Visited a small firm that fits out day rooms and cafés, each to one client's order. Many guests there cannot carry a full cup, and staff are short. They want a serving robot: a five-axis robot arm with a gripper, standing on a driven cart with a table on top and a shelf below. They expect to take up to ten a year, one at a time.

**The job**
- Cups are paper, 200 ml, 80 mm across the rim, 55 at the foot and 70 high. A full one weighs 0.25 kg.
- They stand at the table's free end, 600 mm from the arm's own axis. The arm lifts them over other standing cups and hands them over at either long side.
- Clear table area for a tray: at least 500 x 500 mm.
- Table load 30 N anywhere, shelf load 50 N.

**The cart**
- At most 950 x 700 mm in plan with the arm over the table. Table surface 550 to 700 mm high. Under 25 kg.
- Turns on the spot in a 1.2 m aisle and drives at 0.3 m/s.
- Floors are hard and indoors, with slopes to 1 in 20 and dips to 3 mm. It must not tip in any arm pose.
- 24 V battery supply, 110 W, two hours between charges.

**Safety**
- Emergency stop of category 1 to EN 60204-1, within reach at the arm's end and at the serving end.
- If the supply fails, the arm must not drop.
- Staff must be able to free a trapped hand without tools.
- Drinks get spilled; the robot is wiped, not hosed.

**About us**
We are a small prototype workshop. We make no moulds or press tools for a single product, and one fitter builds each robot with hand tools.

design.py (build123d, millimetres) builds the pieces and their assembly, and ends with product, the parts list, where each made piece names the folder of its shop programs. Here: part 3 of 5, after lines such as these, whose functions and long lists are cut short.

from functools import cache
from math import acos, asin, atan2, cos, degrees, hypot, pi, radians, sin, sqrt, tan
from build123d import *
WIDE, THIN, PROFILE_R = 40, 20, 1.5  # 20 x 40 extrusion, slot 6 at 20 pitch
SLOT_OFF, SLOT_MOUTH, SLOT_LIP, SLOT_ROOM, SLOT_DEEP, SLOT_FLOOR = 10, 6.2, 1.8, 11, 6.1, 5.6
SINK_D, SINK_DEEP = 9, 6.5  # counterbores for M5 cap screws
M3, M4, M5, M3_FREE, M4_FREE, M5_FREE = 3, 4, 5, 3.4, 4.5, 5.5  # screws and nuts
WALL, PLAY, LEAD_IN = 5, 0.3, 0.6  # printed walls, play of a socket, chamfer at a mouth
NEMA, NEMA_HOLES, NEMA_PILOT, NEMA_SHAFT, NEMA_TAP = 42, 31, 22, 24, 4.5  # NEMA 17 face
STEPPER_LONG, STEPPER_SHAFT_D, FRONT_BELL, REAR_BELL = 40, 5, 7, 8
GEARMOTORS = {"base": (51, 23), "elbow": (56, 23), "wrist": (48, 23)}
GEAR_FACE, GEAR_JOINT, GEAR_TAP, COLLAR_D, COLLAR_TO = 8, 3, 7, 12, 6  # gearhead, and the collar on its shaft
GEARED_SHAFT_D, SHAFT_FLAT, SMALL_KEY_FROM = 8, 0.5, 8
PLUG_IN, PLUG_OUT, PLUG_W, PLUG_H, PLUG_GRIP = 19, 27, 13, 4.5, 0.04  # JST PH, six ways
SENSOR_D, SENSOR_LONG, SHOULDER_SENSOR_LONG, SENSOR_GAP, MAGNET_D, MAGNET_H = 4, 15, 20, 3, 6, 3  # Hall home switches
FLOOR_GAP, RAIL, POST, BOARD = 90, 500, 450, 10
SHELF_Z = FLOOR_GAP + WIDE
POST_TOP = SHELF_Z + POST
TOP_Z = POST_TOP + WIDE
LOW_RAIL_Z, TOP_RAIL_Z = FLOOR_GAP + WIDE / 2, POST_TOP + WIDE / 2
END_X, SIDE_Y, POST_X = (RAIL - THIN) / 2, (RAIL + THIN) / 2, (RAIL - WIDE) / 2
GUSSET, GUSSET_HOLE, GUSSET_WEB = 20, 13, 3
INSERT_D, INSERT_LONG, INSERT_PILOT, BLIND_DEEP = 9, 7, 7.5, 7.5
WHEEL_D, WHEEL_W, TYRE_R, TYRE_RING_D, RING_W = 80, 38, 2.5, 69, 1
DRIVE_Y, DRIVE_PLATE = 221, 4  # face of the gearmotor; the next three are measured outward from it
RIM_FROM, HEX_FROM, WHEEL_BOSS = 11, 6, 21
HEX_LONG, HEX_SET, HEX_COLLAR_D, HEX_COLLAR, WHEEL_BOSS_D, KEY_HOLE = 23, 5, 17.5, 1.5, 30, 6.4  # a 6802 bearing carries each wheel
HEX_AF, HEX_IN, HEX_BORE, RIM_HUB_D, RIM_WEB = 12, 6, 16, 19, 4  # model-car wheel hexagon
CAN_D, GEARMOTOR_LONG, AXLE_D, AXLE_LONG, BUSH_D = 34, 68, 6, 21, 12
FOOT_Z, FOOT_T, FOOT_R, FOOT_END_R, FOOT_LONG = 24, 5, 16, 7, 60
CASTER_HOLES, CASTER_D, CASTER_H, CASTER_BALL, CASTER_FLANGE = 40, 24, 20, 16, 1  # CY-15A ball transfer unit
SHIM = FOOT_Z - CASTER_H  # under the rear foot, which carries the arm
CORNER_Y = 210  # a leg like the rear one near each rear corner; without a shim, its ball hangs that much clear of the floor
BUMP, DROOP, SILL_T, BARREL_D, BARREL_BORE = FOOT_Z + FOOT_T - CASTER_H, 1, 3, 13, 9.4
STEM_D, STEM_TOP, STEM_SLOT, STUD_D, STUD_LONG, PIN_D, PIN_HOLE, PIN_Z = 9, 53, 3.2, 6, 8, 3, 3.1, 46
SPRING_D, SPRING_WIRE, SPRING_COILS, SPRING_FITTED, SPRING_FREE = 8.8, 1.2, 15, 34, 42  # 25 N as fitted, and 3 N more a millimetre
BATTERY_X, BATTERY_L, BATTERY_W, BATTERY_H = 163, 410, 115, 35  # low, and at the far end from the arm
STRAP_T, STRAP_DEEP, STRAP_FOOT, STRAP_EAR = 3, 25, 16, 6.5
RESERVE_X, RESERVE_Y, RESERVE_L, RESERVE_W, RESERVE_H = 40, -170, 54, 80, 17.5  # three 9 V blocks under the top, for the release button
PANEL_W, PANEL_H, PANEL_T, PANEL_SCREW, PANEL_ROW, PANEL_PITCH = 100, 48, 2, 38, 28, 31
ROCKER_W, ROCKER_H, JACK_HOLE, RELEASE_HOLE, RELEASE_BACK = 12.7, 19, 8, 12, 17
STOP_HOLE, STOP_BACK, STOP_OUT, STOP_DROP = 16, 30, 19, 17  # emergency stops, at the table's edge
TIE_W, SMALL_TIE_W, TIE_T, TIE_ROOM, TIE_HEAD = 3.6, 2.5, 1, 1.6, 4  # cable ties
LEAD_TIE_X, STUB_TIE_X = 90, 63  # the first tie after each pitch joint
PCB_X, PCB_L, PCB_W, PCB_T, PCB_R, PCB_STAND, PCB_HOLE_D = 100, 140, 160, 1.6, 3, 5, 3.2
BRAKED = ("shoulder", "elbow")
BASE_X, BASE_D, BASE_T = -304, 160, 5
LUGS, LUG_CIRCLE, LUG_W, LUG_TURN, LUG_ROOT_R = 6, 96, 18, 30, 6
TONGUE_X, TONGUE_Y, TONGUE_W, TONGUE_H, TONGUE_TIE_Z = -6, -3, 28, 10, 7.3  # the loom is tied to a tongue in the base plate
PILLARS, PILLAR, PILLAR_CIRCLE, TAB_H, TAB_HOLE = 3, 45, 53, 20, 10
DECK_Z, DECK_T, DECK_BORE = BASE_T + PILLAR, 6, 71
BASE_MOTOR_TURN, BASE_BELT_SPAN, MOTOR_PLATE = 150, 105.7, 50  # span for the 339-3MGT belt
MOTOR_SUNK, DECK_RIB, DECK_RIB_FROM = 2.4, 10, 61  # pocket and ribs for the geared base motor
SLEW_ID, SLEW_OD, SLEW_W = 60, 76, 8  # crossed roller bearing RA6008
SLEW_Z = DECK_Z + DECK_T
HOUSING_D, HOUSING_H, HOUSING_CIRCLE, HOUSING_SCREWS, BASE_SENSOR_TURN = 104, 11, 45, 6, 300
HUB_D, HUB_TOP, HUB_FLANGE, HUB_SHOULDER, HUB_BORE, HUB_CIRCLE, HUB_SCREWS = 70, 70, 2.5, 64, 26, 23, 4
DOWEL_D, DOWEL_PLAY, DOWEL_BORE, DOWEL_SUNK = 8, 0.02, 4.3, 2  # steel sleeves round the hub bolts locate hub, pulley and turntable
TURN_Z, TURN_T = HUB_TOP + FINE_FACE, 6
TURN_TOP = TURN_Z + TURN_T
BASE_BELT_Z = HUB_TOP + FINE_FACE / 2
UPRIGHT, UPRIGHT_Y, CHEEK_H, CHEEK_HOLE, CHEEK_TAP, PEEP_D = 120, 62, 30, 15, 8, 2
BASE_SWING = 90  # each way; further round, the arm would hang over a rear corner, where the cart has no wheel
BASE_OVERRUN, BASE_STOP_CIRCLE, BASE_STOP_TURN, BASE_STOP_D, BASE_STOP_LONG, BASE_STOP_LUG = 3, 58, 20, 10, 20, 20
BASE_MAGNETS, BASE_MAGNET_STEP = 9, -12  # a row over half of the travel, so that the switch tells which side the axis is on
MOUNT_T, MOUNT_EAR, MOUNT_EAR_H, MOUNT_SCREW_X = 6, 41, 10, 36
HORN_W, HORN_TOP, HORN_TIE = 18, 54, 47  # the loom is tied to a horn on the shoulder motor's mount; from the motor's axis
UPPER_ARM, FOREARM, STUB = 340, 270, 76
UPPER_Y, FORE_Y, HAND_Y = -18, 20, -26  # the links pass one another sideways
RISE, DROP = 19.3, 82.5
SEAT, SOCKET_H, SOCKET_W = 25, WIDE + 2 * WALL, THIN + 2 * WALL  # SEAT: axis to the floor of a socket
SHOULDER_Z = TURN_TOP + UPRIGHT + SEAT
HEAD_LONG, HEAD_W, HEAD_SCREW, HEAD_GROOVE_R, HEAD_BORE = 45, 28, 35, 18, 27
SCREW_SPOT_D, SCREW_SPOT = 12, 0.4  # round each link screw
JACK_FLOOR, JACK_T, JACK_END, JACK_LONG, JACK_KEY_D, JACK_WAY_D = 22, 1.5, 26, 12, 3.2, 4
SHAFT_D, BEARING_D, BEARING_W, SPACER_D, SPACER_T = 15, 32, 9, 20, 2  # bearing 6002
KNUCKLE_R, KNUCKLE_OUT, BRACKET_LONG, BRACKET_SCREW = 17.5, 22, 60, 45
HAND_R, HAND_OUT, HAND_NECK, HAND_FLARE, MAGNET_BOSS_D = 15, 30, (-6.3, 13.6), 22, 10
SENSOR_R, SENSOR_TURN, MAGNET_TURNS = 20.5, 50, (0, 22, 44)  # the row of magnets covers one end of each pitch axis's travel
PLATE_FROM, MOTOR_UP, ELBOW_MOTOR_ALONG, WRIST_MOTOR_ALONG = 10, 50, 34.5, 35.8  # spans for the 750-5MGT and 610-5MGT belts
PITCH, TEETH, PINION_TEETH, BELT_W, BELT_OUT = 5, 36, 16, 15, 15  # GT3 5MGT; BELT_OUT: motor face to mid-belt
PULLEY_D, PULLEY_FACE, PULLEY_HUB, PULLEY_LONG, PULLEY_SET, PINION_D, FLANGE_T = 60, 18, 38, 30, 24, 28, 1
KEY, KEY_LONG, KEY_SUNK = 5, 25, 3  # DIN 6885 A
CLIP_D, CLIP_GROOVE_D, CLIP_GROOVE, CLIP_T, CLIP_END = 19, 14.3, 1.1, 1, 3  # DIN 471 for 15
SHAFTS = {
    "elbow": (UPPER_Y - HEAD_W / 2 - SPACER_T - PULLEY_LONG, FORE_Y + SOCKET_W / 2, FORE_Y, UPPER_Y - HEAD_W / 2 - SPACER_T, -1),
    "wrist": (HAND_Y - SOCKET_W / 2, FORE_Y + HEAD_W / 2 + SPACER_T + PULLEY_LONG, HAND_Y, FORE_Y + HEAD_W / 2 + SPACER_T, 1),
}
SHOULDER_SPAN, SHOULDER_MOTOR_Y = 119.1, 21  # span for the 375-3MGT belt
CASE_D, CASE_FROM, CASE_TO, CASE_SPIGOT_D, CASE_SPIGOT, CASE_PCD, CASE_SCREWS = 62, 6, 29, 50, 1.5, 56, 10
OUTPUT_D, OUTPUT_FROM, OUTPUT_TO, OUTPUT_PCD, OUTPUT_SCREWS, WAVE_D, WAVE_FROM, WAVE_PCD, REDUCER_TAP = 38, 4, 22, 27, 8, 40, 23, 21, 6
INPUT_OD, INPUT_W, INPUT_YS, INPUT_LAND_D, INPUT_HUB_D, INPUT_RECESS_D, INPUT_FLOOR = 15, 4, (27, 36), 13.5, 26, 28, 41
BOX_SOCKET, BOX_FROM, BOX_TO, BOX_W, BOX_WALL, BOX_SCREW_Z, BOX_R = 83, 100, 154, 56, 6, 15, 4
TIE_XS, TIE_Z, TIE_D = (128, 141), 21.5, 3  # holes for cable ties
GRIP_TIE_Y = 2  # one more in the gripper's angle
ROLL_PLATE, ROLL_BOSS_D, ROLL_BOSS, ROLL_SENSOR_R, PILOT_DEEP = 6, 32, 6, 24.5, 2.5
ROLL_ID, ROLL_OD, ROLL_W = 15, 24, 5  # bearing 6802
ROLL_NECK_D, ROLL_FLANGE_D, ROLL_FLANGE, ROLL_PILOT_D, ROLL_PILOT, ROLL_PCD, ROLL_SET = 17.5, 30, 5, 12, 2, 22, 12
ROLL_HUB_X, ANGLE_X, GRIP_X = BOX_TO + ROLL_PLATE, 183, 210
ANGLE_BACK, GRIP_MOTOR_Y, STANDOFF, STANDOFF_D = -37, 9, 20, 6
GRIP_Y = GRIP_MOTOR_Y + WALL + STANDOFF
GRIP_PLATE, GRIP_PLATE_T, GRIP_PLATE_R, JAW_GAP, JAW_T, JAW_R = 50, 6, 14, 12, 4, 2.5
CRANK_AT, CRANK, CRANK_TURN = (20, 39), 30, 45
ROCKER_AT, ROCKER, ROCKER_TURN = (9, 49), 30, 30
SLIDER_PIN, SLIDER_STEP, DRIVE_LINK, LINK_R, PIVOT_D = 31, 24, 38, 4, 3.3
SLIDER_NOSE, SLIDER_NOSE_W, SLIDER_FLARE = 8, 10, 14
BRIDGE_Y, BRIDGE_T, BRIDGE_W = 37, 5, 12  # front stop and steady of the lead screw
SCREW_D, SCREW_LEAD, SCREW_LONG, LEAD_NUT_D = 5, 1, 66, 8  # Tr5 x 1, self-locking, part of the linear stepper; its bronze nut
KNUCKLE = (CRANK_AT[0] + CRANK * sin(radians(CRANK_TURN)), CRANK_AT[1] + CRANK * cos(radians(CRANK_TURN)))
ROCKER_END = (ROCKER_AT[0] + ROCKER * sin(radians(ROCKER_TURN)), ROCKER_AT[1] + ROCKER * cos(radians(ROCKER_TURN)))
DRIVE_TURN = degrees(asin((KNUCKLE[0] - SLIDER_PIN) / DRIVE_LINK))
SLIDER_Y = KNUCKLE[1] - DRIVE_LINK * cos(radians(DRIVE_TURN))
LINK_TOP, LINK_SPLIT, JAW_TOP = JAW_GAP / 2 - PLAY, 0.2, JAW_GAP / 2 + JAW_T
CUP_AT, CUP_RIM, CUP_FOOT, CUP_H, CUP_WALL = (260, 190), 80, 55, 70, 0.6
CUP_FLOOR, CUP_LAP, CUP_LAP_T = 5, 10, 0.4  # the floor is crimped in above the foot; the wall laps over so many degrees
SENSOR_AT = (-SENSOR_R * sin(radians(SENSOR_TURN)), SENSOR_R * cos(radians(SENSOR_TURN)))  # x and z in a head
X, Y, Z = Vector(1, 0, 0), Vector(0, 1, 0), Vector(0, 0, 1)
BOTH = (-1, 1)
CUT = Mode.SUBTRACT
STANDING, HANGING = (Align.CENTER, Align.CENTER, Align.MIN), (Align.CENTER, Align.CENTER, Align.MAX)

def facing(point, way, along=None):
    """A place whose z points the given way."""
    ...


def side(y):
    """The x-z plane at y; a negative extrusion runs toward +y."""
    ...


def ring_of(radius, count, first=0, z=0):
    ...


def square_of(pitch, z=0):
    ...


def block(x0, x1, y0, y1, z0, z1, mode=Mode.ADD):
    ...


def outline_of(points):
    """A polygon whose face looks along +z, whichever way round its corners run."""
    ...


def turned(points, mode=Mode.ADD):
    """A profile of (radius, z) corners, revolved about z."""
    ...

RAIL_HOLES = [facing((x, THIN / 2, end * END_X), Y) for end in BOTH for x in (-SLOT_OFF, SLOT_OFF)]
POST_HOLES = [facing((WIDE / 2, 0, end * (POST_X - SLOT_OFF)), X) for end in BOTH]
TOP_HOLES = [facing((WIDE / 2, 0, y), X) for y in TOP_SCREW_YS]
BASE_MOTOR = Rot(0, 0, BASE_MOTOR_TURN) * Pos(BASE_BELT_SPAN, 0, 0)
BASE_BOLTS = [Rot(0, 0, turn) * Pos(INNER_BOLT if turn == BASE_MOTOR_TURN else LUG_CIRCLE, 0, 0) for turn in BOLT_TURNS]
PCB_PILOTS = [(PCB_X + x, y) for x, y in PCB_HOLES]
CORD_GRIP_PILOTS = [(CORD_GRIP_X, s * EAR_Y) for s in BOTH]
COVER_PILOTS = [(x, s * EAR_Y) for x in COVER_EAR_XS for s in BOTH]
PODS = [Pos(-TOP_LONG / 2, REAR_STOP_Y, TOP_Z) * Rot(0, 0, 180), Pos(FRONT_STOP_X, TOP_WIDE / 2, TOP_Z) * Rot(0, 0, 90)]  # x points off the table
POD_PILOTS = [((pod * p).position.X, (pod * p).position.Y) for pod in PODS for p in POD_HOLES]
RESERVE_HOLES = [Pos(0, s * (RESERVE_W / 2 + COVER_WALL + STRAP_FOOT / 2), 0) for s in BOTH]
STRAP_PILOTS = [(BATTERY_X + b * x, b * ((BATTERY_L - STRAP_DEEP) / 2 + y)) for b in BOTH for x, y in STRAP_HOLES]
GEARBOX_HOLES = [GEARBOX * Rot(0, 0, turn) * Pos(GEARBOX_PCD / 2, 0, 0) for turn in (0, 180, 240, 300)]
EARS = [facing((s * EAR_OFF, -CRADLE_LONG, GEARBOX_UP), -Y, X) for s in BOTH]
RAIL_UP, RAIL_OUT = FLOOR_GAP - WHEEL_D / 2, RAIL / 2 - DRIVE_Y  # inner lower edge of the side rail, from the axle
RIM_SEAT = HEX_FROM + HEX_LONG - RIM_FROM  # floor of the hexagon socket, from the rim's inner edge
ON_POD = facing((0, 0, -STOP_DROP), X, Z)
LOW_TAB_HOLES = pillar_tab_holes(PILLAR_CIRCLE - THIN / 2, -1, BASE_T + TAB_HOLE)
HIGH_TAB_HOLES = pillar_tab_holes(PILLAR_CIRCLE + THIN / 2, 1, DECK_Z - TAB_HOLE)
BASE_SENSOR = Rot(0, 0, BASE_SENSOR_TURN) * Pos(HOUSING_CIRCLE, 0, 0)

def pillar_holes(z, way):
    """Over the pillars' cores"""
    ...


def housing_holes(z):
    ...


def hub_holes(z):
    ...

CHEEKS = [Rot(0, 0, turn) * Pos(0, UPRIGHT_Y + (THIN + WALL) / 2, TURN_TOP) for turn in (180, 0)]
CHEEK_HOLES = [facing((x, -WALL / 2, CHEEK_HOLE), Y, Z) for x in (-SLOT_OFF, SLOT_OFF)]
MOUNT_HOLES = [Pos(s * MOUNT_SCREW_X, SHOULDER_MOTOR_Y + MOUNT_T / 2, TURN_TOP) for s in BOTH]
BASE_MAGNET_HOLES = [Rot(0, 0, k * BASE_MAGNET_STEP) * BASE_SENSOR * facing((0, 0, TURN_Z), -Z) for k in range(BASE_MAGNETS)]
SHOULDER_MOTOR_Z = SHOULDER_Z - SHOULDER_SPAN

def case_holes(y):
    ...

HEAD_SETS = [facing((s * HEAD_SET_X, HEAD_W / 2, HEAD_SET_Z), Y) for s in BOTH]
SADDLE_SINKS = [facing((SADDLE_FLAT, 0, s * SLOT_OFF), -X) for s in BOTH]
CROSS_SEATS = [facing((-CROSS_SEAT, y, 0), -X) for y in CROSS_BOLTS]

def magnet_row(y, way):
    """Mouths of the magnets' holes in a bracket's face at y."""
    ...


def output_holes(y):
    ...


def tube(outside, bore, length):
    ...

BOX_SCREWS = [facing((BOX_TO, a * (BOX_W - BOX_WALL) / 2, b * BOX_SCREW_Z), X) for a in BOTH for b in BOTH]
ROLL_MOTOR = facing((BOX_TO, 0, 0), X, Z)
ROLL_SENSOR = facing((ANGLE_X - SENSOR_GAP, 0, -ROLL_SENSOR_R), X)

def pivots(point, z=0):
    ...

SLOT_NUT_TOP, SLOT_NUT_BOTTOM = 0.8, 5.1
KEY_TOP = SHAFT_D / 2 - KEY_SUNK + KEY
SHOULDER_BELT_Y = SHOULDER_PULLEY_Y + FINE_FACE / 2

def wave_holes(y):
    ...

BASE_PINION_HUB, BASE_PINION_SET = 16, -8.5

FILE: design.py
def make_circlip():
    with BuildPart() as clip:
        add(tube(CLIP_D, CLIP_GROOVE_D, CLIP_T))
        block(0, CLIP_D, -1, 1, 0, CLIP_T, CUT)
    return clip.part


def make_cable_tie(wide, thick, room, band=TIE_W, corner=0):
    """Drawn tight round a bar of that section, and round the leads in the room over its +y face."""
    with BuildSketch() as inside:
        with Locations((0, room / 2)):
            RectangleRounded(wide, thick + room, corner) if corner else Rectangle(wide, thick + room)
    with BuildPart() as tie:
        with BuildSketch():
            add(inside.sketch)
            offset(amount=TIE_T)
            add(inside.sketch, mode=CUT)
            with Locations((0, thick / 2 + room)):
                Rectangle(TIE_HEAD, TIE_HEAD, align=(Align.CENTER, Align.MIN))
        extrude(amount=band / 2, both=True)
    return tie.part


def make_release_button():
    r = RELEASE_HOLE / 2
    with BuildPart() as button:
        turned([(0, -RELEASE_BACK), (4, -RELEASE_BACK), (4, -10), (r, -10), (r, 0), (r + 1, 0), (r + 1, 1.5), (4, 1.5), (4, 3), (0, 3)])
    return button.part


def make_stop_button():
    with BuildPart() as button:
        turned([(0, -STOP_BACK), (7, -STOP_BACK), (7, -10), (STOP_HOLE / 2, -10), (STOP_HOLE / 2, 0), (10, 0), (10, 4), (6, 4), (6, 9),
                (14, 10), (14, 15), (10, 18), (0, STOP_OUT)])
    return button.part


def make_main_switch():
    with BuildPart() as switch:
        Box(ROCKER_H, ROCKER_W, 11, align=HANGING)
        block(-3.9, 3.9, -2.4, 2.4, -17, -11)
        Box(21, 15, 2, align=STANDING)
        extrude(side(0) * outline_of([(-8.3, 2), (8.3, 2), (8.3, 5), (0, 3), (-8.3, 2.2)]), 5, both=True)
    return switch.part


def make_charge_socket():
    with BuildPart() as socket:
        turned([(0, -13), (3.25, -13), (3.25, -8), (JACK_HOLE / 2, -8), (JACK_HOLE / 2, 0), (5, 0), (5, 2), (2.8, 2), (2.8, -7), (0, -7)])
    return socket.part


def make_cup():
    foot, rim, top = CUP_FOOT / 2, CUP_RIM / 2 - 2, CUP_H - 1
    low, high, crimp = (foot + 0.1, CUP_FLOOR), (rim - CUP_WALL, top), foot + (rim - foot) * (CUP_FLOOR - 1) / top
    with BuildPart() as cup:
        turned([(foot - 1.2, 0), (foot, 0), (rim, top), high, low, (0, CUP_FLOOR), (0, CUP_FLOOR - 1), (foot - 0.8, CUP_FLOOR - 1)])
        lap = [(r + s * CUP_LAP_T / 2, z) for s, ends in ((1, (low, high)), (-2, (high, low))) for r, z in ends]
        revolve(Plane.YZ * outline_of(lap), Axis.Z, CUP_LAP)
        with Locations((0, 0, CUP_FLOOR - 1)):
            Torus(crimp, CUP_LAP_T, mode=CUT)
        with Locations((0, 0, CUP_H - 1.25)):
            Torus(CUP_RIM / 2 - 1.25, 1.25)
    return cup.part


# ================================================================ places
BASE = Pos(BASE_X, 0, TOP_Z + BOARD)
SHOULDER = BASE * Pos(0, 0, SHOULDER_Z) * Rot(0, -RISE, 0)  # each link's x runs along it
ELBOW = SHOULDER * Pos(UPPER_ARM, 0, 0) * Rot(0, RISE + DROP, 0)
WRIST = ELBOW * Pos(FOREARM, 0, 0) * Rot(0, -DROP, 0)
UPPER, FORE, HAND = SHOULDER * Pos(0, UPPER_Y, 0), ELBOW * Pos(0, FORE_Y, 0), WRIST * Pos(0, HAND_Y, 0)
GRIP = HAND * Pos(GRIP_X, GRIP_Y, 0)
LINKS = {"elbow": ELBOW, "wrist": WRIST}
ARM_AXIS, TURRET_AXIS = SHOULDER * facing((0, 0, 0), Y, -X), BASE * facing((0, 0, SHOULDER_Z), Y, -X)  # on the shoulder's axis; their z is y
ALONG = Rot(0, 90, 0)  # lays an extrusion or a head along x
HALF_TURNS = [Rot(0, 0, 0), Rot(0, 0, 180)]


def raised(places, by):
    return [p * Pos(0, 0, by) for p in places]


def flipped(places, by=0):
    """The far side of a stack that is so thick."""
    return [p * Pos(0, 0, -by) * Rot(180, 0, 0) for p in places]


SIDE_RAILS = [facing((0, s * SIDE_Y, z), -s * up * X, up * Z) for z, up in ((LOW_RAIL_Z, -1), (TOP_RAIL_Z, 1)) for s in BOTH]
END_RAILS = [facing((s * END_X, 0, LOW_RAIL_Z), Y, -Z) for s in BOTH]
TOP_END_RAILS = [facing((s * END_X, 0, TOP_RAIL_Z), Y, -Z) for s in BOTH]
POSTS = [facing((a * POST_X, b * SIDE_Y, SHELF_Z + POST / 2), Z, -a * X) for b in BOTH for a in BOTH]
RAIL_SCREWS = raised([rail * p for rail in SIDE_RAILS for p in RAIL_HOLES], -SINK_DEEP)
POST_SCREWS = raised([rail * p for rail in SIDE_RAILS for p in POST_HOLES], -SINK_DEEP)
TOP_SCREWS = raised([rail * p for rail in TOP_END_RAILS for p in TOP_HOLES], -SINK_DEEP)
# Eight gussets stand on the shelf and eight hang under the top rails; of each eight, four lie on side rails and four on end rails.
GUSSETS = [place for z, up in ((SHELF_Z + BOARD, 1), (POST_TOP, -1)) for place in
           [facing((a * (RAIL / 2 - WIDE), b * SIDE_Y, z), up * Z, -a * X) for b in BOTH for a in BOTH] +
           [facing((a * END_X, b * RAIL / 2, z), up * Z, -b * Y) for a in BOTH for b in BOTH]]
POST_NUTS = [g * facing((0, 0, GUSSET_HOLE), X, Z) for g in GUSSETS]
RAIL_NUTS = [g * Pos(GUSSET_HOLE, 0, -BOARD if k < 8 else 0) for k, g in enumerate(GUSSETS)]
GUSSET_SCREWS = raised(POST_NUTS + RAIL_NUTS[8:], WALL)
SHELF_SCREWS = raised(RAIL_NUTS[:8], BOARD + WALL)

CASTERS = [turn * Pos(END_X, 0, 0) for turn in HALF_TURNS]
FRONT_CASTER, REAR_CASTER = CASTERS
CORNERS = [REAR_CASTER * Pos(0, s * CORNER_Y, 0) for s in BOTH]  # left, right
CASTER_LEGS, CASTER_UNITS = [REAR_CASTER, *CORNERS], [REAR_CASTER, *raised(CORNERS, SHIM)]
CORNER_SCREWS = [p * facing((s * CASTER_HOLES / 2, 0, CASTER_H - CASTER_FLANGE), -Z, Y) for p in CASTER_UNITS[1:] for s in BOTH]
CASTER_SCREWS = [REAR_CASTER * facing((s * CASTER_HOLES / 2, 0, CASTER_H - CASTER_FLANGE), -Z, Y) for s in BOTH]
CASTER_NUTS = [p * facing((s * CASTER_HOLES / 2, 0, FOOT_Z + FOOT_T), Z, Y) for p in CASTER_LEGS for s in BOTH]
DRIVES = [turn * Pos(0, DRIVE_Y, WHEEL_D / 2) for turn in HALF_TURNS]  # left, right
AXLES = [d * facing((0, 0, 0), Y, -Z) for d in DRIVES]  # set screws down, at their key holes
WHEEL_BEARINGS = raised(AXLES, WHEEL_BOSS - ROLL_W)
PANEL = Pos(-END_X, 0, POST_TOP)
CART_NUTS = ([c * facing((THIN / 2, 0, LOW_RAIL_Z + s * SLOT_OFF), X, Y) for c in CASTERS for s in BOTH] +
             [d * facing((0, RAIL_OUT, RAIL_UP + WIDE / 2 + s * SLOT_OFF), -Y, X) for d in DRIVES for s in BOTH] +
             [PANEL * facing((0, s * PANEL_SCREW, 0), -Z, Y) for s in BOTH] +
             [c * facing((-THIN / 2, 0, LOW_RAIL_Z + SLOT_OFF), -X, Y) for c in CASTERS] +
             [c * facing((THIN / 2, 0, LOW_RAIL_Z + s * SLOT_OFF), X, Y) for c in CORNERS for s in BOTH] +
             [c * facing((-THIN / 2, 0, LOW_RAIL_Z + SLOT_OFF), -X, Y) for c in CORNERS])
GEARMOTOR_SCREWS = raised([d * p for d in DRIVES for p in GEARBOX_HOLES], DRIVE_PLATE)
GUARD_SCREWS = raised([d * p for d in DRIVES for p in EARS], STRAP_T)
BATTERY = Pos(BATTERY_X, 0, SHELF_Z)
CRADLES = [BATTERY * turn * Pos(0, (BATTERY_L - STRAP_DEEP) / 2, 0) for turn in HALF_TURNS]
CRADLE_SCREWS = [facing((x, y, SHELF_Z - STRAP_EAR), -Z) for x, y in STRAP_PILOTS]

PCB = Pos(PCB_X, 0, TOP_Z - PCB_STAND) * Rot(180, 0, 0)
CORD_GRIP_SCREWS, COVER_SCREWS, POD_SCREWS = ([facing((x, y, TOP_Z - STRAP_T), -Z) for x, y in pilots]
                                              for pilots in (CORD_GRIP_PILOTS, COVER_PILOTS, POD_PILOTS))
STOP_BUTTONS = [pod * ON_POD for pod in PODS]
RESERVE = Pos(RESERVE_X, RESERVE_Y, TOP_Z)
RESERVE_SCREWS = [RESERVE * p * facing((0, 0, -STRAP_T), -Z) for p in RESERVE_HOLES]
PCB_SPACERS = [facing((x, y, TOP_Z), -Z) for x, y in PCB_PILOTS]

LUG_INSERTS = raised([BASE * p for p in BASE_BOLTS], BASE_T)
LUG_WASHERS = flipped(LUG_INSERTS, BASE_T + BOARD)
PILLAR_PLACES = [BASE * p * Rot(0, 0, 90) for p in ring_of(PILLAR_CIRCLE, PILLARS, z=BASE_T + PILLAR / 2)]
BASE_NUTS = [BASE * p for p in LOW_TAB_HOLES + HIGH_TAB_HOLES + [cheek * p for cheek in CHEEKS for p in CHEEK_HOLES]]
PILLAR_SCREWS = [BASE * p for p in pillar_holes(SLEW_Z, Z) + pillar_holes(0, -Z)]
HOUSING_BOLTS = [BASE * p for p in housing_holes(SLEW_Z + HOUSING_H)]
HUB_BOLTS = [BASE * p for p in hub_holes(TURN_TOP)]
MOUNT_SCREWS = raised([BASE * p for p in MOUNT_HOLES], MOUNT_EAR_H)
BASE_LOCK_NUTS = flipped(HOUSING_BOLTS, HOUSING_H + DECK_T)
HUB_DOWELS = [BASE * p for p in hub_holes(HUB_TOP - DOWEL_SUNK)]

# Each head is turned so that its sensor hole faces the bracket that it carries.
HEADS = [BASE * Pos(0, -UPRIGHT_Y, SHOULDER_Z), BASE * Pos(0, UPRIGHT_Y, SHOULDER_Z) * HALF_TURNS[1],
         UPPER * Pos(UPPER_ARM, 0, 0) * ALONG, FORE * Pos(FOREARM, 0, 0) * ALONG * HALF_TURNS[1]]
HEAD_NAMES = ["Bearing head-1", "Bearing head-2", "Link head-1", "Link head-2"]
HEAD_SET_SCREWS = [h * p for h in HEADS[2:] for p in HEAD_SETS]
BEARINGS = [h * facing((0, s * (HEAD_W / 2 - BEARING_W), 0), s * Y) for h in HEADS for s in BOTH]
SOCKET_MIDDLES = [HEADS[0] * Pos(0, 0, -HEAD_SCREW), HEADS[1] * Pos(0, 0, -HEAD_SCREW),
                  UPPER * Pos(BRACKET_SCREW, 0, 0) * ALONG, HEADS[2] * Pos(0, 0, -HEAD_SCREW),
                  FORE * Pos(BRACKET_SCREW, 0, 0) * ALONG, HEADS[3] * Pos(0, 0, -HEAD_SCREW),
                  HAND * Pos(HEAD_SCREW, 0, 0) * ALONG, HAND * Pos((BOX_SOCKET + SEAT + STUB) / 2, 0, 0) * ALONG]
LINK_NUTS = [m * facing((s * WIDE / 2, 0, 0), s * X, Z) for m in SOCKET_MIDDLES for s in BOTH]
LINK_SCREWS = raised(LINK_NUTS, WALL - SCREW_SPOT)
JACK_PLATES = raised(HEADS, -JACK_FLOOR - JACK_T)
JACK_SCREWS = [p * Pos(s * SLOT_OFF, 0, 0) for p in JACK_PLATES for s in BOTH]
SADDLE_SCREWS = raised([limb * p for limb in (UPPER, FORE, HAND) for p in SADDLE_SINKS], -SINK_DEEP)
CABLE_TIES = ([UPPER * Pos(230, 0, 0) * ALONG, FORE * Pos(163, 0, 0) * ALONG * HALF_TURNS[1]] +
              [turn * Pos(POST_X, -SIDE_Y, z) for turn in HALF_TURNS for z in (220, 500)])
LEAD_TIES = [UPPER * Pos(LEAD_TIE_X, 0, 0) * ALONG, FORE * Pos(LEAD_TIE_X, 0, 0) * ALONG * HALF_TURNS[1], HAND * Pos(STUB_TIE_X, 0, 0) * ALONG]
HORN_X = (HORN_W - MOTOR_PLATE) / 2
BASE_TIE = BASE * Pos(TONGUE_X, TONGUE_Y, TONGUE_TIE_Z) * Rot(0, 0, -90)
TURRET_TIE = BASE * Pos(HORN_X, SHOULDER_MOTOR_Y + MOUNT_T / 2, SHOULDER_MOTOR_Z + HORN_TIE) * HALF_TURNS[1]
RIM_STRIP = SOCKET_H / 2 - TIE_Z - TIE_T / 2  # the last two go through a hole, and round the strip of wall above it
HAND_TIE = HAND * facing((TIE_XS[1], (BOX_W - BOX_WALL) / 2, (SOCKET_H - RIM_STRIP) / 2), X, Y)
GRIPPER_TIE = HAND * facing((ANGLE_X + WALL / 2, GRIP_TIE_Y, (SOCKET_H - RIM_STRIP) / 2), -Y, X)
SHAFT_PLACES = {j: LINKS[j] * facing((0, SHAFTS[j][0], 0), Y, -X) for j in SHAFTS}
PULLEYS = [LINKS[j] * facing((0, y, 0), way * Y, -X) for j, (_, _, _, y, way) in SHAFTS.items()]
KEYS = [p * facing((SHAFT_D / 2 - KEY_SUNK, 0, PULLEY_LONG / 2), X, Z) for p in PULLEYS]
SPACERS = flipped(PULLEYS) + [FORE * facing((0, -KNUCKLE_OUT, 0), -Y), HAND * facing((0, HAND_OUT, 0), Y)]
INPUT_BEARINGS = [ARM_AXIS * Pos(0, 0, y) for y in INPUT_YS]
CROSS_BOLT_PLACES = [limb * p for limb in (UPPER, FORE, HAND) for p in CROSS_SEATS]

MOTORS = {  # on each motor's face; x points out of its socket
    "base": BASE * BASE_MOTOR * facing((0, 0, DECK_Z + MOTOR_SUNK), Z, -Y),
    "shoulder": BASE * facing((0, SHOULDER_MOTOR_Y, SHOULDER_MOTOR_Z), Y, Z),
    "elbow": UPPER * facing((ELBOW_MOTOR_ALONG, WALL - SOCKET_W / 2, MOTOR_UP), -Y, X),
    "wrist": FORE * facing((WRIST_MOTOR_ALONG, SOCKET_W / 2 - WALL, MOTOR_UP), Y, X),
    "roll": HAND * ROLL_MOTOR,
    "grip": HAND * facing((GRIP_X, GRIP_MOTOR_Y, 0), Y, Z),
}
MOTOR_LONG = {**{j: sizes[0] for j, sizes in GEARMOTORS.items()}, "roll": GEARMOTORS["wrist"][0], "shoulder": STEPPER_LONG, "grip": STEPPER_LONG}
BRAKES = [MOTORS[j] * Pos(0, 0, -MOTOR_LONG[j]) for j in BRAKED]
PLUGS = [m * facing((PLUG_IN, 0, REAR_BELL / 2 - MOTOR_LONG[j]), X, Y) for j, m in MOTORS.items()]
MOTOR_SCREWS = [MOTORS[j] * p for j, t in (("base", DECK_T - MOTOR_SUNK), ("roll", ROLL_PLATE)) for p in square_of(NEMA_HOLES, t)]
ARM_MOTOR_SCREWS = [MOTORS[j] * p for j in ("elbow", "wrist") for p in square_of(NEMA_HOLES, WALL)]
SHOULDER_MOUNT = BASE * facing((0, SHOULDER_MOTOR_Y, SHOULDER_MOTOR_Z), Y, -X)
PINIONS = raised([MOTORS[j] for j in SHAFTS], BELT_OUT)  # set screws toward the open side of the belt
SHOULDER_PINION = MOTORS["shoulder"] * Pos(0, 0, SHOULDER_BELT_Y - SHOULDER_MOTOR_Y)
BASE_PINION = MOTORS["base"] * Pos(0, 0, BASE_BELT_Z - DECK_Z - MOTOR_SUNK)


def belt_place(pulley, pinion):
    """From the middle of the large pulley's teeth toward the small one, and the span between them."""
    axis, reach = Plane(pulley).z_dir, pinion.position - pulley.position
    reach -= axis * reach.dot(axis)
    return facing(pulley.position, axis, reach.normalized()), reach.length


BELTS = [belt_place(p * Pos(0, 0, PULLEY_FACE / 2), MOTORS[j]) for j, p in zip(SHAFTS, PULLEYS)]
SHOULDER_BELT = BASE * facing((0, SHOULDER_BELT_Y, SHOULDER_Z), Y, -Z)
ROLL_HUB_PLACE = HAND * facing((ROLL_HUB_X, 0, 0), X, Z)
ROLL_BEARING = ROLL_HUB_PLACE * Pos(0, 0, ROLL_BOSS - ROLL_W)
MAGNETS = flipped([*[BASE * p for p in BASE_MAGNET_HOLES], *[limb * p for limb in (UPPER, FORE) for p in magnet_row(-SOCKET_W / 2, -1)],
                   *[HAND * p for p in magnet_row(KNUCKLE_OUT, 1)], HAND * facing((ANGLE_X, -ROLL_SENSOR_R, 0), -X)])
MAGNET_HOSTS = ["Turntable"] * BASE_MAGNETS + [f"{j} bracket" for j in ("Shoulder", "Elbow", "Hand") for _ in MAGNET_TURNS] + ["Gripper angle"]
SENSOR_REACH = (UPRIGHT_Y + UPPER_Y - SOCKET_W / 2, FORE_Y - UPPER_Y - SOCKET_W / 2, FORE_Y - HAND_Y - KNUCKLE_OUT)  # head's middle to magnet
SENSOR_TIPS = [BASE * BASE_SENSOR * Pos(0, 0, TURN_Z - SENSOR_GAP),
               *[HEADS[k] * facing((SENSOR_AT[0], reach - SENSOR_GAP, SENSOR_AT[1]), Y) for k, reach in zip((0, 2, 3), SENSOR_REACH)], HAND * ROLL_SENSOR]
SENSOR_NAMES = ["Home sensor-1", "Shoulder sensor-1", "Home sensor-2", "Home sensor-3", "Home sensor-4"]
SENSORS = [tip * Pos(0, 0, -(SHOULDER_SENSOR_LONG if k == 1 else SENSOR_LONG)) for k, tip in enumerate(SENSOR_TIPS)]  # z runs from the lead to the tip
STANDOFFS = [MOTORS["grip"] * p for p in square_of(NEMA_HOLES, WALL)]


def swung(point, turn):
    """A left and a right link from their pivots, turned outward from straight ahead."""
    return [GRIP * Pos(s * point[0], point[1], 0) * Rot(0, 0, 90 - s * turn) for s in BOTH]


CRANKS, ROCKERS, DRIVE_LINKS = swung(CRANK_AT, CRANK_TURN), swung(ROCKER_AT, ROCKER_TURN), swung((SLIDER_PIN, SLIDER_Y), DRIVE_TURN)
FINGERS = [GRIP * Rot(0, 180, 0), GRIP]
PIVOT_SCREWS = [GRIP * p for point in (CRANK_AT, ROCKER_AT, KNUCKLE, ROCKER_END) for p in pivots(point, JAW_TOP)]
SLIDER_SCREWS = [GRIP * p for p in pivots((SLIDER_PIN, SLIDER_Y), LINK_TOP)]
PIVOT_NUTS = flipped(PIVOT_SCREWS, 2 * JAW_TOP) + flipped(SLIDER_SCREWS, 2 * LINK_TOP + 0.1)


def on_shaft(place, shaft, length, z):
    """A set screw whose tip bears on a shaft's flat, or on a keyed shaft across from its key."""
    return place * facing((shaft / 2 - (0 if shaft == GEARED_SHAFT_D else SHAFT_FLAT) + length, 0, z), X)


PULLEY_SETS = [p * facing((KEY_TOP + 8, 0, PULLEY_SET), X) for p in PULLEYS]
PINION_SETS = ([on_shaft(BASE_PINION, GEARED_SHAFT_D, 4, BASE_PINION_SET)] + [on_shaft(p, GEARED_SHAFT_D, 4, 0) for p in PINIONS] +
               [on_shaft(SHOULDER_PINION, STEPPER_SHAFT_D, 4, 0)])
HUB_SETS = [on_shaft(a, AXLE_D, 5, HEX_FROM + HEX_SET) for a in AXLES] + [on_shaft(ROLL_HUB_PLACE, GEARED_SHAFT_D, 5, ROLL_SET)]
WHEEL_SCREWS = raised(AXLES, RIM_FROM + RIM_SEAT + RIM_WEB)
PLATE_SCREWS = raised([HAND * p for p in BOX_SCREWS], ROLL_PLATE)


# ================================================================ what it is made of
def n(piece, *numbers):
    return [f"{piece}-{k}" for k in numbers]


def run(piece, first, last):
    return n(piece, *range(first, last + 1))


def one(*pieces):
    return [f"{piece}-1" for piece in pieces]


def xyz(v):
    return [round(c, 4) + 0 for c in v]


def way(place, local=Z):
    """Where one of a place's axes points."""
    return xyz((place * Pos(local)).position - place.position)


def tapped(d, pitch, place, depth, male=False):
    return {"male": male, "d": d, "pitch": pitch, "from": xyz(place.position), "to": xyz((place * Pos(0, 0, -depth)).position)}


def made(material, finish, *names):
    return {name: {"folder": name.lower().replace(" ", "_"), "material": material, "finish": finish} for name in names}


def bought(what, *names, **more):
    return {name: {"bought": what, **more} for name in names}


def motor_unit(name, what, grams, shaft=None, tap=GEAR_TAP, brake=None):
    """Case, body, moving part and, if it has one, the brake; grams is the whole unit's."""
    what += ", with spring-applied brake 24 V 4 W, 0.14 N m" * bool(brake)
    return {name: {"bought": what, "finish": "#b4ad9c paint", "material": "aluminium A380", "grams": 70,
                   "threads": [tapped(3, 0.5, p, tap) for p in square_of(NEMA_HOLES)]},
            f"{name} body": {"bought": what, "finish": "black paint", "material": "steel", "grams": grams - 130 - 70 * bool(brake)},
            shaft or f"{name} shaft": {"bought": what, "finish": "steel", "material": "steel", "grams": 60},
            **({brake: {"bought": what, "finish": "#b4ad9c paint", "material": "steel", "grams": 70}} if brake else {})}


RED, BLUE, DARK = "#a81c1c plastic", "#0a72cc plastic", "#3a3a38 plastic"
RUBBER = {"finish": "black rubber", "material": "rubber"}
ALLOY = {"finish": "aluminium", "material": "aluminium 6061-T6"}
PIECES = {
    **made("aluminium 6063-T6", "#2e3034 anodised aluminium", "Side rail", "End rail", "Top end rail", "Post", "Pillar", "Upright", "Upper arm", "Forearm", "Hand stub"),
    **made("plywood", "white paint", "Table top", "Shelf"),
    **made("PETG", RED, "Gusset", "Caster leg", "Sprung leg", "Caster shim", "Motor guard", "Deck", "Bearing housing",
           "Elbow bracket", "Roll housing", "Roll plate", "Gripper angle", "Slider", "Crank", "Rocker", "Drive link"),
    **made("ASA", RED, "Shoulder bracket"),  # it carries the elbow's motor and brake, which run too warm for PETG
    **made("PETG", BLUE, "Wheel bracket", "Bearing head", "Hand bracket", "Gripper frame", "Finger"),
    **made("PETG", DARK, "Base plate", "Base pulley", "Battery cradle", "Switch panel", "Cord grip", "Controller cover", "Reserve tray"),
    **made("PETG", "#e6b800 plastic", "Stop pod", "Grip knob"),
    **made("aluminium 6061-T6", "#3a3a38 anodised aluminium", "Turntable", "Upright cheek", "Shoulder motor mount", "Torque arm"),
    **made("aluminium 6061-T6", "#0a72cc anodised aluminium", "Base hub", "Hub clamp", "Link head"),
    **made("spring steel", "steel", "Caster spring"),
    **made("stainless steel 304", "stainless steel", "Jack plate"),
    **made("PETG", "#a9adbb plastic", "Wheel rim"),
    **made("stainless steel 303", "stainless steel", "Shoulder shaft", "Shaft bush", "Elbow shaft", "Wrist shaft"),
    **made("aluminium 6061-T6", "aluminium", "Shaft spacer", "Shaft sleeve", "Roll hub", "Link saddle"),
    **made("brass C360", "brass", "Wheel hub", "Caster stem"),
    **made("rubber NR", "#0a72cc rubber", "Finger pad"),
    **made("FR4", "green", "Controller board"),

    **motor_unit("Stepper", "NEMA 17 linear stepper motor 42 x 40, 0.4 N m, 1 A, with Tr5x1 lead screw, rear shaft 5 x 11.5 and thrust bearings for 200 N", 290,
                 "Lead screw", NEMA_TAP),
    **motor_unit("Base motor", "NEMA 17 pancake stepper motor 0.16 N m 1.4 A with planetary gearbox 10:1, 3 N m", 340),
    **motor_unit("Shoulder motor", "NEMA 17 stepper motor 42 x 40, 0.45 N m 1.5 A", 350, tap=NEMA_TAP, brake="Shoulder brake"),
    **{name: {"bought": "strain wave reducer, flat hollow unit, size 17, 100:1, 27 N m, 37 N m peak", "finish": "blackened steel",
              "material": "steel", "grams": grams, "threads": [tapped(d, pitch, p, REDUCER_TAP) for p in places]}
       for name, grams, d, pitch, places in (("Reducer case", 240, M3, 0.5, case_holes(CASE_TO)), ("Reducer output", 170, M4, 0.7, output_holes(OUTPUT_FROM)),
                                             ("Wave generator", 50, M3, 0.5, wave_holes(CASE_TO)))},
    **motor_unit("Elbow motor", "NEMA 17 pancake stepper motor 0.16 N m 1.4 A with size 11 strain wave reducer 100:1, 5 N m, 11 N m peak", 470,
                 brake="Elbow brake"),
    **motor_unit("Wrist motor", "NEMA 17 pancake stepper motor 0.16 N m 1.4 A with size 8 strain wave reducer 100:1, 2.4 N m, 4.8 N m peak", 300),
    **bought("DC gear motor 37D 24 V 8 W, 100 rpm, 1 N m, with Hall encoder", "Wheel motor", finish="steel", material="steel", grams=190,
             threads=[tapped(3, 0.5, p, NEMA_TAP) for p in GEARBOX_HOLES]),
    **bought("DC gear motor 37D 24 V 8 W, 100 rpm, 1 N m, with Hall encoder", "Wheel motor shaft", finish="steel", material="steel", grams=8),
    **bought("JST PHR-6 keyed plug", "Motor plug", finish="white plastic", material="PA6", grams=0.3),
    **bought("Hall switch sensor 3.3 V, barrel 4 x 15, with lead", "Home sensor", finish="black plastic", material="PA6", grams=2),
    **bought("Hall switch sensor 3.3 V, barrel 4 x 20, with lead", "Shoulder sensor", finish="black plastic", material="PA6", grams=2),
    **bought("lithium iron phosphate battery pack 8S3P 25.6 V 10 Ah with BMS protection, fuse, thermistor and XT30 socket", "Battery",
             finish="black plastic", material="PVC", grams=2300),
    **bought("XT30 keyed plug", "Battery plug", finish="yellow plastic", material="PA6", grams=1),
    **bought("three alkaline 9 V blocks 6LR61 in series, with snap leads", "Reserve battery", finish="black plastic", material="PVC", grams=138),
    **bought("cable tie 3.6 x 150", "Cable tie", "Lead tie", "Base tie", "Turret tie", finish="black plastic", material="PA6", grams=0.6),
    **bought("cable tie 2.5 x 100", "Hand tie", "Gripper tie", finish="black plastic", material="PA6", grams=0.2),
    **bought("push button 12 mm, momentary, 1 NO, 24 V 2 A", "Release button", finish="yellow plastic", material="PA6", grams=5,
             threads=[tapped(RELEASE_HOLE, 0.75, Pos(), 10, male=True)]),
    **bought("panel nut M12x0.75", "Release button nut", finish="black plastic", material="PA6", grams=0.5,
             threads=[tapped(RELEASE_HOLE, 0.75, Pos(0, 0, 3), 3)]),
    **bought("emergency stop button 16 mm, latching, 2 NC, 24 V 3 A", "Stop button", finish="red plastic", material="PA6", grams=22,
             threads=[tapped(STOP_HOLE, 1, Pos(), 10, male=True)]),
    **bought("panel nut M16x1", "Stop button nut", finish="black plastic", material="PA6", grams=1, threads=[tapped(STOP_HOLE, 1, Pos(0, 0, 3), 3)]),
    **bought("SWITCH rocker", "Main switch"),
    **bought("JACK 5.5x2.1", "Charge socket"),
    **bought("ISO4035 M8x1", "Charge socket nut"),

    **bought("timing pulley 36-5MGT-15, bore 15 with keyway", "Joint pulley", **ALLOY, grams=115,
             threads=[tapped(5, 0.8, facing((PULLEY_HUB / 2, 0, PULLEY_SET), X), PULLEY_HUB / 2 - KEY_TOP - PLAY)]),
    **bought("timing pulley 60-3MGT-6, with two bearing seats 15 and four holes on 21", "Shoulder pulley", **ALLOY, grams=56),
    **bought("timing pulley 30-3MGT-6, bore 5", "Shoulder pinion", **ALLOY, grams=15,
             threads=[tapped(3, 0.5, facing((10, 0, 0), X), 10 - STEPPER_SHAFT_D / 2)]),
    **bought("timing pulley 16-5MGT-15, steel, bore 8 with keyway", "Motor pulley", finish="blackened steel", material="steel C45", grams=52,
             threads=[tapped(3, 0.5, facing((10, 0, 0), X), 6)]),
    **bought("timing pulley 18-3MGT-6, bore 8 with keyway", "Base motor pulley", finish="#202020 anodised aluminium", material=ALLOY["material"], grams=7,
             threads=[tapped(3, 0.5, facing((BASE_PINION_HUB / 2, 0, BASE_PINION_SET), X), 4)]),
    **bought("timing belt GT3 339-3MGT-6", "Base belt", **RUBBER, grams=5),
    **bought("timing belt GT3 375-3MGT-6", "Shoulder belt", **RUBBER, grams=6),
    **bought("timing belt GT3 750-5MGT-15", "Elbow belt", **RUBBER, grams=45),
    **bought("timing belt GT3 610-5MGT-15", "Wrist belt", **RUBBER, grams=37),
    **bought("ball bearing 6700-2Z, 10 x 15 x 4", "Input bearing inner", "Input bearing outer", finish="steel", material="bearing steel 100Cr6", grams=1),
    **bought("spacer 12 x 10.2 x 5", "Quill spacer", finish="steel", material="steel", grams=1.2),
    **bought("dowel sleeve 8 x 4.3 x 13", "Hub dowel", finish="steel", material="steel C45", grams=3.6),
    **bought("round steel spacer 10 x 20, tapped M5 through", "Base stop", finish="blackened steel", material="steel", grams=9,
             threads=[tapped(M5, 0.8, Pos(0, 0, BASE_STOP_LONG), BASE_STOP_LONG)]),
    **bought("ISO2338 3x20", "Caster pin"),
    **bought("BEARING 6002", "Bearing inner", "Bearing outer"),
    **bought("BEARING 6802", "Roll bearing inner", "Roll bearing outer", "Wheel bearing inner", "Wheel bearing outer"),
    **bought("circlip DIN 471 15x1", "Circlip", finish="blackened steel", material="spring steel", grams=0.7),
    **bought("crossed roller bearing RA6008UU, 60 x 76 x 8, preloaded", "Base bearing inner", "Base bearing outer", finish="steel",
             material="bearing steel 100Cr6", grams=45),
    **bought("parallel key DIN 6885 A 5x5x25", "Key", finish="steel", material="steel C45", grams=5),
    **bought("rubber tyre 80 x 38 for a 60 rim", "Tyre", finish="#3c3c3a rubber", material="rubber", grams=70),
    **bought("ball transfer unit CY-15A", "Caster", "Caster ball", finish="zinc steel", material="steel", grams=20),
    **bought("ball transfer unit, ball 16, with M6 x 8 stud", "Sprung caster", finish="zinc steel", material="steel", grams=22,
             threads=[tapped(STUD_D, 1, Pos(0, 0, CASTER_H + STUD_LONG), STUD_LONG, male=True)]),
    **bought("ball transfer unit, ball 16, with M6 x 8 stud", "Sprung ball", finish="zinc steel", material="steel", grams=17),
    **bought("MAGNET 6x3", "Home magnet"),
    **bought("INSERT M5x5", "Lug insert"),
    **bought("large washer ISO 7093 M5", "Lug washer", finish="zinc steel", material="steel", grams=1.5),
    **bought("bronze lead nut Tr5x1, 8 x 8", "Lead nut", finish="bronze", material="phosphor bronze", grams=2,
             threads=[tapped(SCREW_D, SCREW_LEAD, Pos(), 2 * LINK_R)]),
    **bought("paper cup 200 ml", "Cup", finish="#f2f0e6 paint", material="card", grams=6, prop=True),

    **bought("T-slot nut M5, slot 6, with spring ball", "Post nut", "Rail nut", "Cart nut", "Base nut", "Link nut", finish="zinc steel",
             material="steel", grams=2.3, threads=[tapped(5, 0.8, Pos(0, 0, -SLOT_NUT_TOP), SLOT_NUT_BOTTOM - SLOT_NUT_TOP)]),
    **bought("screw-in insert for wood M5 x 7", "Top insert", finish="brass", material="brass", grams=2,
             threads=[tapped(5, 0.8, Pos(0, 0, INSERT_LONG), INSERT_LONG), tapped(INSERT_D, -2, Pos(0, 0, INSERT_LONG), INSERT_LONG, male=True)]),
    **bought("spacer 6 x 3.2 x 20", "Gripper spacer", **ALLOY, grams=1.1),
    **bought("nylon spacer 6 x 3.2 x 5", "Board spacer", finish="white plastic", material="PA6", grams=0.1),
    **bought("ISO7380 M5x10", "Gusset screw", "Cart screw", "Base screw", "Link screw", finish="blackened steel"),
    # Set screws, and screws in metal that have no lock nut, have a dry locking patch.
    **{name: {"bought": what, "finish": "blackened steel"} for name, what in {
        "Rail screw": "ISO4762 M5x25", "Post screw": "ISO4762 M5x45", "Top screw": "ISO4762 M5x40", "Shelf screw": "ISO7380 M5x20",
        "Caster screw": "ISO7380 M4x16", "Wheel motor screw": "ISO7380 M3x8", "Wheel screw": "ISO4762 M4x10",
        "Guard screw": "TAPPING 2.9x13", "Cradle screw": "TAPPING 2.9x13", "Board screw": "TAPPING 2.9x13", "Plate screw": "TAPPING 2.9x16",
        "Cord grip screw": "TAPPING 2.9x9.5", "Cover screw": "TAPPING 2.9x9.5", "Pod screw": "TAPPING 2.9x9.5",
        "Reserve screw": "TAPPING 2.9x9.5", "Corner screw": "ISO7380 M4x12",
        "Lug bolt": "ISO7380 M5x16", "Housing bolt": "ISO10642 M4x25", "Hub bolt": "ISO10642 M4x35", "Upright screw": "ISO10642 M5x20",
        "Pillar screw": "ISO10642 M5x16", "Cheek screw": "ISO10642 M3x12", "Shoulder motor screw": "ISO10642 M3x10", "Arm motor screw": "ISO7380 M3x10",
        "Mount screw": "ISO4762 M3x16", "Motor screw": "ISO7380 M3x10", "Cross bolt": "ISO4762 M5x25", "Saddle screw": "ISO4762 M5x25",
        "Angle screw": "ISO10642 M3x10", "Gripper screw": "ISO4762 M3x35", "Pivot screw": "ISO7380 M3x25", "Slider screw": "ISO7380 M3x16",
        "Jack screw": "ISO4026 M5x12", "Pulley set screw": "ISO4026 M5x8", "Pinion set screw": "ISO4026 M3x4", "Hub set screw": "ISO4026 M4x5",
        "Flange screw": "ISO10642 M4x12", "Case screw": "ISO10642 M3x12", "Pulley screw": "ISO4762 M3x16", "Head set screw": "ISO4026 M4x4",
        "Base stop screw": "ISO10642 M5x20", "Caster nut": "ISO10511 M4", "Base lock nut": "ISO10511 M4", "Pivot nut": "ISO10511 M3"}.items()},
}
PIECES["Lead screw"]["threads"] = [tapped(SCREW_D, SCREW_LEAD, Pos(0, 0, SCREW_LONG), SCREW_LONG - WALL, male=True)]


# ================================================================ what moves
def motor_case(name, k=1):
    return n(name, k) + n(f"{name} body", k)


def jack(k):
    return n("Jack plate", k) + n("Jack screw", 2 * k - 1, 2 * k)


def saddle(k):
    return n("Link saddle", k) + n("Saddle screw", 2 * k - 1, 2 * k) + n("Cross bolt", 2 * k - 1, 2 * k)


def magnets_in(host):
    return [f"Home magnet-{k}" for k, name in enumerate(MAGNET_HOSTS, 1) if name == host]


SIDES = ("left", "right")
BODIES = {
    "cart": [],
    **{f"{s} wheel": n("Wheel motor shaft", k) + n("Wheel hub", k) + n("Wheel rim", k) + n("Tyre", k) + n("Wheel screw", k) + n("Hub set screw", k) +
       n("Wheel bearing inner", k) for k, s in enumerate(SIDES, 1)},
    "front caster": one("Sprung caster", "Caster stem"), "front ball": one("Sprung ball"), "rear ball": one("Caster ball"),
    **{f"{s} corner ball": n("Caster ball", k) for k, s in enumerate(SIDES, 2)},
    "base rotor": one("Base motor shaft", "Base motor pulley", "Pinion set screw"),
    "turret": one("Base bearing inner", "Base hub", "Hub clamp", "Base pulley", "Turntable", "Shoulder motor mount", "Shoulder brake", "Reducer case",
                  "Torque arm", "Shoulder belt", "Shoulder sensor", "Turret tie") + magnets_in("Turntable") + run("Case screw", 1, CASE_SCREWS) +
    one("Base stop", "Base stop screw") +
    run("Hub bolt", 1, 4) + run("Hub dowel", 1, 4) + n("Upright", 1, 2) + run("Upright screw", 1, 4) + n("Mount screw", 1, 2) +
    n("Upright cheek", 1, 2) + run("Cheek screw", 1, 4) + run("Base nut", 13, 16) + run("Base screw", 13, 16) +
    motor_case("Shoulder motor") + n("Motor plug", 2) + run("Shoulder motor screw", 1, 4) +
    n("Bearing head", 1, 2) + jack(1) + jack(2) + run("Bearing outer", 1, 4) + run("Link nut", 1, 4) + run("Link screw", 1, 4),
    "shoulder rotor": one("Shoulder motor shaft", "Shoulder pinion") + n("Pinion set screw", 4),
    "shoulder input": one("Wave generator", "Shoulder pulley") + run("Pulley screw", 1, 4) + n("Input bearing outer", 1, 2),
    "upper arm": one("Shoulder bracket", "Upper arm", "Shoulder shaft", "Shaft sleeve", "Circlip", "Reducer output", "Quill spacer", "Shaft bush",
                     "Elbow brake", "Elbow belt", "Link head", "Lead tie", "Cable tie") + run("Flange screw", 1, OUTPUT_SCREWS) + n("Input bearing inner", 1, 2) +
    run("Bearing inner", 1, 4) + saddle(1) + motor_case("Elbow motor") + n("Motor plug", 3) + run("Arm motor screw", 1, 4) +
    jack(3) + magnets_in("Shoulder bracket") + n("Head set screw", 1, 2) +
    n("Bearing outer", 5, 6) + run("Link nut", 5, 8) + run("Link screw", 5, 8) + n("Home sensor", 2),
    "elbow rotor": one("Elbow motor shaft", "Motor pulley") + n("Pinion set screw", 2),
    "forearm": one("Elbow bracket", "Forearm", "Elbow shaft", "Joint pulley", "Key", "Pulley set screw", "Wrist belt") + n("Shaft spacer", 1, 3) +
    n("Bearing inner", 5, 6) + saddle(2) + motor_case("Wrist motor") + n("Motor plug", 4) + run("Arm motor screw", 5, 8) +
    n("Lead tie", 2) + n("Cable tie", 2) + jack(4) + magnets_in("Elbow bracket") + n("Head set screw", 3, 4) +
    n("Link head", 2) + n("Bearing outer", 7, 8) + run("Link nut", 9, 12) + run("Link screw", 9, 12) + n("Home sensor", 3),
    "wrist rotor": one("Wrist motor shaft") + n("Motor pulley", 2) + n("Pinion set screw", 3),
    "hand": one("Hand bracket", "Hand stub", "Wrist shaft", "Roll housing", "Roll plate", "Roll bearing outer", "Hand tie") + n("Shaft spacer", 2, 4) +
    n("Joint pulley", 2) + n("Key", 2) + n("Pulley set screw", 2) + n("Bearing inner", 7, 8) + saddle(3) + motor_case("Wrist motor", 2) +
    n("Motor plug", 5) + run("Motor screw", 5, 8) + run("Plate screw", 1, 4) + run("Link nut", 13, 16) + run("Link screw", 13, 16) +
    magnets_in("Hand bracket") + n("Home sensor", 4) + n("Lead tie", 3),
    "gripper": one("Roll hub", "Roll bearing inner", "Gripper angle", "Gripper frame", "Gripper tie") + n("Wrist motor shaft", 2) + n("Hub set screw", 3) +
    run("Angle screw", 1, 3) + motor_case("Stepper") + n("Motor plug", 6) + run("Gripper spacer", 1, 4) + run("Gripper screw", 1, 4) +
    run("Pivot screw", 1, 4) + run("Pivot nut", 1, 4) + magnets_in("Gripper angle"),
    "grip rotor": one("Lead screw", "Grip knob"),
    "slider": one("Slider", "Lead nut") + n("Slider screw", 1, 2) + n("Pivot nut", 9, 10),
    **{f"{s} {piece.lower()}": n(piece, k) for k, s in enumerate(SIDES, 1) for piece in ("Crank", "Rocker", "Drive link")},
    **{f"{s} finger": n("Finger", k) + n("Finger pad", k) + n("Pivot screw", 4 + k, 6 + k) + n("Pivot nut", 4 + k, 6 + k) for k, s in enumerate(SIDES, 1)},
    "cup": one("Cup"),
}
SINGLE_TIES = one("Base tie", "Turret tie", "Hand tie", "Gripper tie")

JOINS = [
    *[[f"Bearing outer-{k}", HEAD_NAMES[(k - 1) // 2], "press"] for k in range(1, 9)],
    # Inner rings sit on the metal shafts and hubs with a snug push fit, j6, between shoulders, spacers or circlips
    *[[f"Bearing inner-{k}", one("Shoulder shaft", "Shaft bush", "Elbow shaft", "Wrist shaft")[(k - 1) // 2], "press"] for k in range(1, 9)],
    ["Roll bearing outer-1", "Roll plate-1", "press"], ["Roll bearing inner-1", "Roll hub-1", "press"],
    *[[f"Wheel bearing {ring}-{k}", f"Wheel {seat}-{k}", "press"] for ring, seat in (("outer", "bracket"), ("inner", "hub")) for k in (1, 2)],
    ["Base bearing outer-1", "Bearing housing-1", "press"], ["Base bearing inner-1", "Base hub-1", "press"],
    *[[f"Input bearing {ring}-{k}", f"Shoulder {seat}-1", "press"] for ring, seat in (("outer", "pulley"), ("inner", "shaft")) for k in (1, 2)],
    ["Shaft bush-1", "Shoulder shaft-1", "glue"],  # with retaining compound
    ["Caster pin-1", "Sprung leg-1", "glue"],
    *[[name, host, "glue"] for name, host in zip(SENSOR_NAMES, one("Bearing housing", "Bearing head") + n("Link head", 1, 2) + one("Roll plate"))],
    *[[f"Home magnet-{k}", f"{host}-1", "glue"] for k, host in enumerate(MAGNET_HOSTS, 1)],
    *[[f"Jack plate-{k}", head, "glue"] for k, head in enumerate(HEAD_NAMES, 1)],
    # Plugs hold by their sprung contacts and detents, and pull out by hand
    ["Battery plug-1", "Battery-1", "press"],
    *[[f"Motor plug-{k}", host, "press"] for k, host in enumerate(one("Base motor", "Shoulder motor", "Elbow motor", "Wrist motor") + ["Wrist motor-2", "Stepper-1"], 1)],
    *[[f"{a}-{k}", f"{b}-{k}", "glue"] for a, b in (("Tyre", "Wheel rim"), ("Finger pad", "Finger")) for k in (1, 2)],
    *[[f"Cable tie-{k}", host, "tie"] for k, host in enumerate(one("Upper arm", "Forearm") + n("Post", 2, 2, 3, 3), 1)],
    *[[f"Lead tie-{k}", host, "tie"] for k, host in enumerate(one("Upper arm", "Forearm", "Hand stub"), 1)],
    *[[tie, host, "tie"] for tie, host in zip(SINGLE_TIES, one("Base plate", "Shoulder motor mount", "Roll housing", "Gripper angle"))],
    ["Lead nut-1", "Slider-1", "glue"],  # against a shoulder, which takes the thrust
    ["Grip knob-1", "Lead screw-1", "glue"],
    *[[name, "Base plate-1", "press"] for name in run("Lug insert", 1, LUGS)],  # knurled, and melted in
    ["Main switch-1", "Switch panel-1", "snap"],
]


def hinge(name, on, moves, place, axis, span=None):
    return {"name": name, "type": "hinge", "on": on, "moves": moves, "at": xyz(place.position), "axis": xyz(axis), **({"range": span} if span else {})}


FOLD = RISE + DROP
OPEN, SHUT = GRIP_PLATE_T + LINK_R - SLIDER_Y, BRIDGE_Y - SLIDER_NOSE - SLIDER_Y
KNUCKLES, ROCKER_ENDS = [GRIP * p for p in pivots(KNUCKLE)], [GRIP * p for p in pivots(ROCKER_END)]
# The ranges are each joint's own; the controller keeps the hand off the table. The elbow's ends where the wrist motor nears the upper arm.
JOINTS = [
    hinge("base", "cart", "turret", BASE * Pos(0, 0, SLEW_Z + SLEW_W / 2), Z, [-BASE_SWING, BASE_SWING]),
    hinge("shoulder", "turret", "upper arm", SHOULDER, -Y, [-RISE, 120 - RISE]),
    hinge("elbow", "upper arm", "forearm", HEADS[2], -Y, [FOLD - 150, FOLD + 50]),
    hinge("wrist", "forearm", "hand", HEADS[3], -Y, [-100 - DROP, 100 - DROP]),
    hinge("wrist roll", "hand", "gripper", ROLL_BEARING, X, [-90, 90]),
    {"name": "grip", "type": "slide", "on": "gripper", "moves": "slider", "at": xyz((GRIP * Pos(0, SLIDER_Y, 0)).position), "axis": xyz(Y), "range": [OPEN, SHUT]},
    hinge("base rotor", "cart", "base rotor", MOTORS["base"], Z),
    hinge("shoulder input", "turret", "shoulder input", TURRET_AXIS * Pos(0, 0, WAVE_FROM + 2), -Y),
    hinge("shoulder rotor", "turret", "shoulder rotor", MOTORS["shoulder"], -Y),
    hinge("elbow rotor", "upper arm", "elbow rotor", MOTORS["elbow"], -Y),
    hinge("wrist rotor", "forearm", "wrist rotor", MOTORS["wrist"], -Y),
    hinge("grip rotor", "gripper", "grip rotor", MOTORS["grip"], Y),
    *[joint for k, s in enumerate(SIDES) for joint in (
        hinge(f"{s} wheel", "cart", f"{s} wheel", AXLES[k], Y),
        hinge(f"{s} crank", "gripper", f"{s} crank", CRANKS[k], Z),
        hinge(f"{s} rocker", "gripper", f"{s} rocker", ROCKERS[k], Z),
        hinge(f"{s} finger", f"{s} crank", f"{s} finger", KNUCKLES[k], Z),
        hinge(f"{s} drive link", "slider", f"{s} drive link", DRIVE_LINKS[k], Z))],
    # The front ball droops below the wheels where the floor falls away
    {"name": "front caster", "type": "slide", "on": "cart", "moves": "front caster", "at": xyz((FRONT_CASTER * Pos(0, 0, PIN_Z)).position), "axis": xyz(Z),
     "range": [-DROOP, BUMP]},
    # The casters' balls turn every way
    *[hinge(f"{s} ball", on, f"{s} ball", c * Pos(0, 0, CASTER_BALL / 2), Y) for s, on, c in zip(("front", "rear"), ("front caster", "cart"), CASTERS)],
    *[hinge(f"{s} corner ball", "cart", f"{s} corner ball", c * Pos(0, 0, CASTER_BALL / 2), Y) for s, c in zip(SIDES, CASTER_UNITS[1:])],
    {"name": "cup", "type": "slide", "on": "cart", "moves": "cup", "at": [*CUP_AT, TOP_Z + BOARD], "axis": xyz(Z), "range": [0, 120], "loose": True},
]
STOPS = [*[{"joint": "grip", "at": end, "between": one("Slider", "Gripper frame")} for end in (OPEN, SHUT)],
         {"joint": "front caster", "at": -DROOP, "between": one("Caster stem", "Caster pin")},
         {"joint": "front caster", "at": BUMP, "between": one("Sprung caster", "Sprung leg")}]
SPRINGS = [{"copy": "Caster spring-1", "from": ["front caster", [END_X, 0, STEM_TOP]], "to": ["cart", [END_X, 0, STEM_TOP + SPRING_FITTED]]}]
LOOPS = [loop for k, s in enumerate(SIDES) for loop in (
    {"between": [f"{s} rocker", f"{s} finger"], "at": xyz(ROCKER_ENDS[k].position), "axis": xyz(Z)},
    {"between": [f"{s} drive link", f"{s} finger"], "at": xyz(KNUCKLES[k].position), "axis": xyz(Z)})]
COUPLES = [
    {"follows": "base rotor", "drive": "base", "between": one("Base motor pulley", "Base pulley"), "belt": "Base belt-1"},
    {"follows": "shoulder input", "drive": "shoulder", "ratio": -100, "between": one("Wave generator", "Reducer output"), "unit": True},
    {"follows": "shoulder rotor", "drive": "shoulder input", "between": one("Shoulder pinion", "Shoulder pulley"), "belt": "Shoulder belt-1"},
    *[{"follows": f"{j} rotor", "drive": j, "between": n("Motor pulley", k) + n("Joint pulley", k), "belt": f"{j.title()} belt-1"}
      for k, j in enumerate(("elbow", "wrist"), 1)],
    {"follows": "grip rotor", "drive": "grip", "ratio": -360 / SCREW_LEAD, "between": one("Lead screw", "Lead nut")},
]
